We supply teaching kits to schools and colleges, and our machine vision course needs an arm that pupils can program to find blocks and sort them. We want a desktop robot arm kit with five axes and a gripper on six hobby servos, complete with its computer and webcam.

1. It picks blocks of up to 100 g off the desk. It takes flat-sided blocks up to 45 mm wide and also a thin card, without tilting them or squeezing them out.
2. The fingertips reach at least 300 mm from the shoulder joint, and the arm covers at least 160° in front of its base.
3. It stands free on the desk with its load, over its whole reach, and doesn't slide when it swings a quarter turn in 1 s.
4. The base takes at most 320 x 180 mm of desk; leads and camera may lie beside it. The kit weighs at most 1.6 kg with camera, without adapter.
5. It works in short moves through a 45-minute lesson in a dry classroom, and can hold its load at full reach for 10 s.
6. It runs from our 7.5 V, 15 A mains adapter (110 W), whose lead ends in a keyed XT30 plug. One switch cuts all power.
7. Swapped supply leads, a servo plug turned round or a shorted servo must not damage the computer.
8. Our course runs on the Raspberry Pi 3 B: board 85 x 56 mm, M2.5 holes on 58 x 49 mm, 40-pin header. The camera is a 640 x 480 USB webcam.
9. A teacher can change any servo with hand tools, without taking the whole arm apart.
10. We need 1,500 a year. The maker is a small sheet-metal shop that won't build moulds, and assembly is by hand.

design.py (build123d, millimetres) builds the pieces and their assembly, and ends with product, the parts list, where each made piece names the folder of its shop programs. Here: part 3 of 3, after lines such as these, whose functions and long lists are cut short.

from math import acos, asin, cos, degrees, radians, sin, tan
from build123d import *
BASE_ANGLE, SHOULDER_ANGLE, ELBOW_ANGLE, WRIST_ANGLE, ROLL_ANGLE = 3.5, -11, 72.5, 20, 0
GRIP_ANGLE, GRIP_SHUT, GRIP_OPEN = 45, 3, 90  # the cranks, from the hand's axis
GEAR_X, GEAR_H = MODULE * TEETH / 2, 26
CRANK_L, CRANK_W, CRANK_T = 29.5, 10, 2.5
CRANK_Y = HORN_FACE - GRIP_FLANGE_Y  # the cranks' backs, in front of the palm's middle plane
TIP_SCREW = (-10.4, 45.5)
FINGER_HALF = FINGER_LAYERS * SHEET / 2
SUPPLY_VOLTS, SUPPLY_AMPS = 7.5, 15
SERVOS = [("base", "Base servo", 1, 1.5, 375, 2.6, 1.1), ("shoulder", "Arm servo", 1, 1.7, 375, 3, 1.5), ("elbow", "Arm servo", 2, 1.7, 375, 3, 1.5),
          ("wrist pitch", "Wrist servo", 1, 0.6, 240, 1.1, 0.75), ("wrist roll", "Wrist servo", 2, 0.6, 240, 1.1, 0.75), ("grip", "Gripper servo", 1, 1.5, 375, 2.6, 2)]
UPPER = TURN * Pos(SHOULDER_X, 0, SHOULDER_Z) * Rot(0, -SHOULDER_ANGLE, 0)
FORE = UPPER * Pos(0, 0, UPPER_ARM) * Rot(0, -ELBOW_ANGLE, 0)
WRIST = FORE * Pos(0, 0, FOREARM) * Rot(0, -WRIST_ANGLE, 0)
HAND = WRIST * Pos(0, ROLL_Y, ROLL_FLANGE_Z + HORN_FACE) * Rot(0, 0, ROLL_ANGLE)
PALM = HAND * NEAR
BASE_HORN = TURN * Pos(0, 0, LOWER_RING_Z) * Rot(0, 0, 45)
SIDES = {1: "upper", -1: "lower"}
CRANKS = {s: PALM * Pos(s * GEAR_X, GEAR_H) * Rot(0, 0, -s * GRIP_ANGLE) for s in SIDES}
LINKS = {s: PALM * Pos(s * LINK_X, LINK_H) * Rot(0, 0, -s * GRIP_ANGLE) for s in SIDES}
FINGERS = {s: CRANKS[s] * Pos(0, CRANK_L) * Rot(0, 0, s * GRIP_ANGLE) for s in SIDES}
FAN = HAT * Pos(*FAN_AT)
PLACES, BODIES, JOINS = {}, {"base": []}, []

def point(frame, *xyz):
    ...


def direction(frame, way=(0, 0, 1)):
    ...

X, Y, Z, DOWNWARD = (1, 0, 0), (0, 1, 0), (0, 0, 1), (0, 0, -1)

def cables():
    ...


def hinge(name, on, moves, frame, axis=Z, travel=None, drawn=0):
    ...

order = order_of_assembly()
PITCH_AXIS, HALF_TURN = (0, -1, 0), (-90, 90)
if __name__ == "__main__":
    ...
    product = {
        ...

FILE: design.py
        # Each arm servo turns 180 deg; the elbow's horn is set 6 deg forward, and the gripper uses 87 deg, from 54 mm open to 2 mm past shut,
        # which takes up the pivots' play and squeezes the pads on a thin card
        "joints": [
            hinge("base", "base", "turntable", BASE_HORN, Z, HALF_TURN, BASE_ANGLE),
            hinge("shoulder", "turntable", "upper arm", UPPER, PITCH_AXIS, HALF_TURN, SHOULDER_ANGLE),
            hinge("elbow", "upper arm", "forearm", FORE, PITCH_AXIS, (-84, 96), ELBOW_ANGLE),
            hinge("wrist pitch", "forearm", "wrist", WRIST, PITCH_AXIS, HALF_TURN, WRIST_ANGLE),
            hinge("wrist roll", "wrist", "hand", HAND, Z, HALF_TURN, ROLL_ANGLE),
            hinge("grip", "hand", "drive crank", CRANKS[1] * Pos(0, 0, CRANK_Y), (0, 0, -1), (GRIP_SHUT, GRIP_OPEN), GRIP_ANGLE),
            hinge("idle crank", "hand", "idle crank", CRANKS[-1] * Pos(0, 0, CRANK_Y), (0, 0, -1)),
            *[hinge(f"{SIDES[s]} finger", crank, f"{SIDES[s]} finger", FINGERS[s] * Pos(0, 0, CRANK_Y)) for s, crank in ((1, "drive crank"), (-1, "idle crank"))],
            *[hinge(f"{SIDES[s]} {layer} link", "hand", f"{SIDES[s]} {layer} link", LINKS[s] * Pos(0, 0, z * (FINGER_HALF + 1))) for s in SIDES for layer, z in (("front", 1), ("back", -1))],
            hinge("fan", "base", "fan", FAN),  # it runs whenever the board is on
        ],
        "loops": [{"between": [f"{SIDES[s]} {layer} link", f"{SIDES[s]} finger"], "at": point(LINKS[s], 0, CRANK_L, z * (FINGER_HALF + 1)), "axis": direction(PALM)}
                  for s in SIDES for layer, z in (("front", 1), ("back", -1))],
        "couples": [{"follows": "idle crank", "drive": "grip", "ratio": -1, "between": ["Idle crank-1", "Drive crank-1"]}],
        # Peak is the stall torque at 7.4 V; rated, what a hobby servo bears without end, is a third of that; speed is without load.
        # The arm sorts in short moves and rests folded: stretched out level with its load the shoulder holds 67 % of its stall torque,
        # and the wrist 53 %, which they bear for some seconds, not for minutes.
        "drives": [{"joint": joint, "by": [f"{kind} case-{k}", f"{kind} output-{k}"], "rated": round(stall / 3, 2), "peak": stall, "speed": speed, "brake": False}
                   for joint, kind, k, stall, speed, *_ in SERVOS],
        # Standing free with this load and stretched out sideways, its centre of mass lies an estimated 3 mm inside the feet, which is still to be tried.
        # Until then, screws through the feet's holes bolt it to a bench for work further out than 230 mm sideways.
        # A quarter swing takes 0.8 s or more, or the nylon feet skid.
        "tools": [{"on": "Palm plate-1", "at": point(PALM, 0, GEAR_H + CRANK_L * cos(radians(GRIP_ANGLE)) + TIP_SCREW[1], 0), "payload_kg": 0.1}],
        # Rails: 7.5 V, 15 A from the mains adapter, by the keyed XT30 and 16 AWG leads to terminal J1; fuse F1, 12 A; Q3 and Q4 block swapped leads;
        # switch SW1 gates Q1 and Q2, which cut everything and are the only stop. A pick at full reach takes 8 A, computer and stalled gripper included;
        # all six motors starting at once take 14.7 A for a moment.
        # Each servo holds its motor, H-bridge and potentiometer, and takes supply, ground and its 50 Hz pulse by one three-core lead:
        # gripper J3 (GPIO 12), wrist roll J4 (13), wrist pitch J5 (19), elbow J6 (16), shoulder J7 (20), base J8 (21). There are no brakes.
        # Resettable fuses F2 to F7, one a port, pass these starts and cut a short. They also end a lasting stall of base, shoulder and elbow,
        # whose servos don't guard themselves; the last two hold 1.5 A, under their plugs' 2 A.
        # U1 steps down to 5.1 V, 2.5 A for the computer (header J2), the fan (J9, its own two leads) and, through the computer's USB, the webcam;
        # ideal diode Q5 keeps a supply in the computer's own USB inlet off the servos.
        # The headers have no key, as servo plugs have none; one that is turned round finds 2.2 kilohm and a Zener before the computer's pin.
        # Slack, as laid and as the worst pose needs it: gripper to forearm tie 200 and 180 mm, tie to tie 130 and 120, tie to clip 245 and 205.
        "cables": cables(),
        "order": order,
        "beside": [name for name in BODIES["base"] if name.startswith(("Webcam", "Power jack"))],
        "show": [
            {"move": {"base": 24, "shoulder": 24, "elbow": 0, "wrist pitch": 38, "wrist roll": 72, "grip": 38}, "seconds": 1.3},
            {"move": {"shoulder": 41, "elbow": -3, "wrist pitch": 36}, "seconds": 0.7},
            {"move": {"grip": -15}, "seconds": 0.5},
            {"move": {"shoulder": 12, "elbow": -22, "wrist pitch": 30}, "seconds": 0.9},
            {"move": {"base": -70, "shoulder": 15, "elbow": -10, "wrist pitch": 30, "wrist roll": 20}, "seconds": 1.2},
            {"move": {"shoulder": 34, "elbow": -2, "wrist pitch": 40, "wrist roll": 60}, "seconds": 0.7},
            {"move": {"grip": 38}, "seconds": 0.4},
            {"move": {"base": 0, "shoulder": 0, "elbow": 0, "wrist pitch": 0, "wrist roll": 0, "grip": 0}, "seconds": 1.3},
        ],
        "spec": {"grams": 1570, "volts": SUPPLY_VOLTS, "watts": 110,  # 1490 g for the arm with its leads, and an estimated 80 g for the webcam
                 "loads": [{"joint": joint, "newton_metres": stall} for joint, _, _, stall, *_ in SERVOS]},
    }
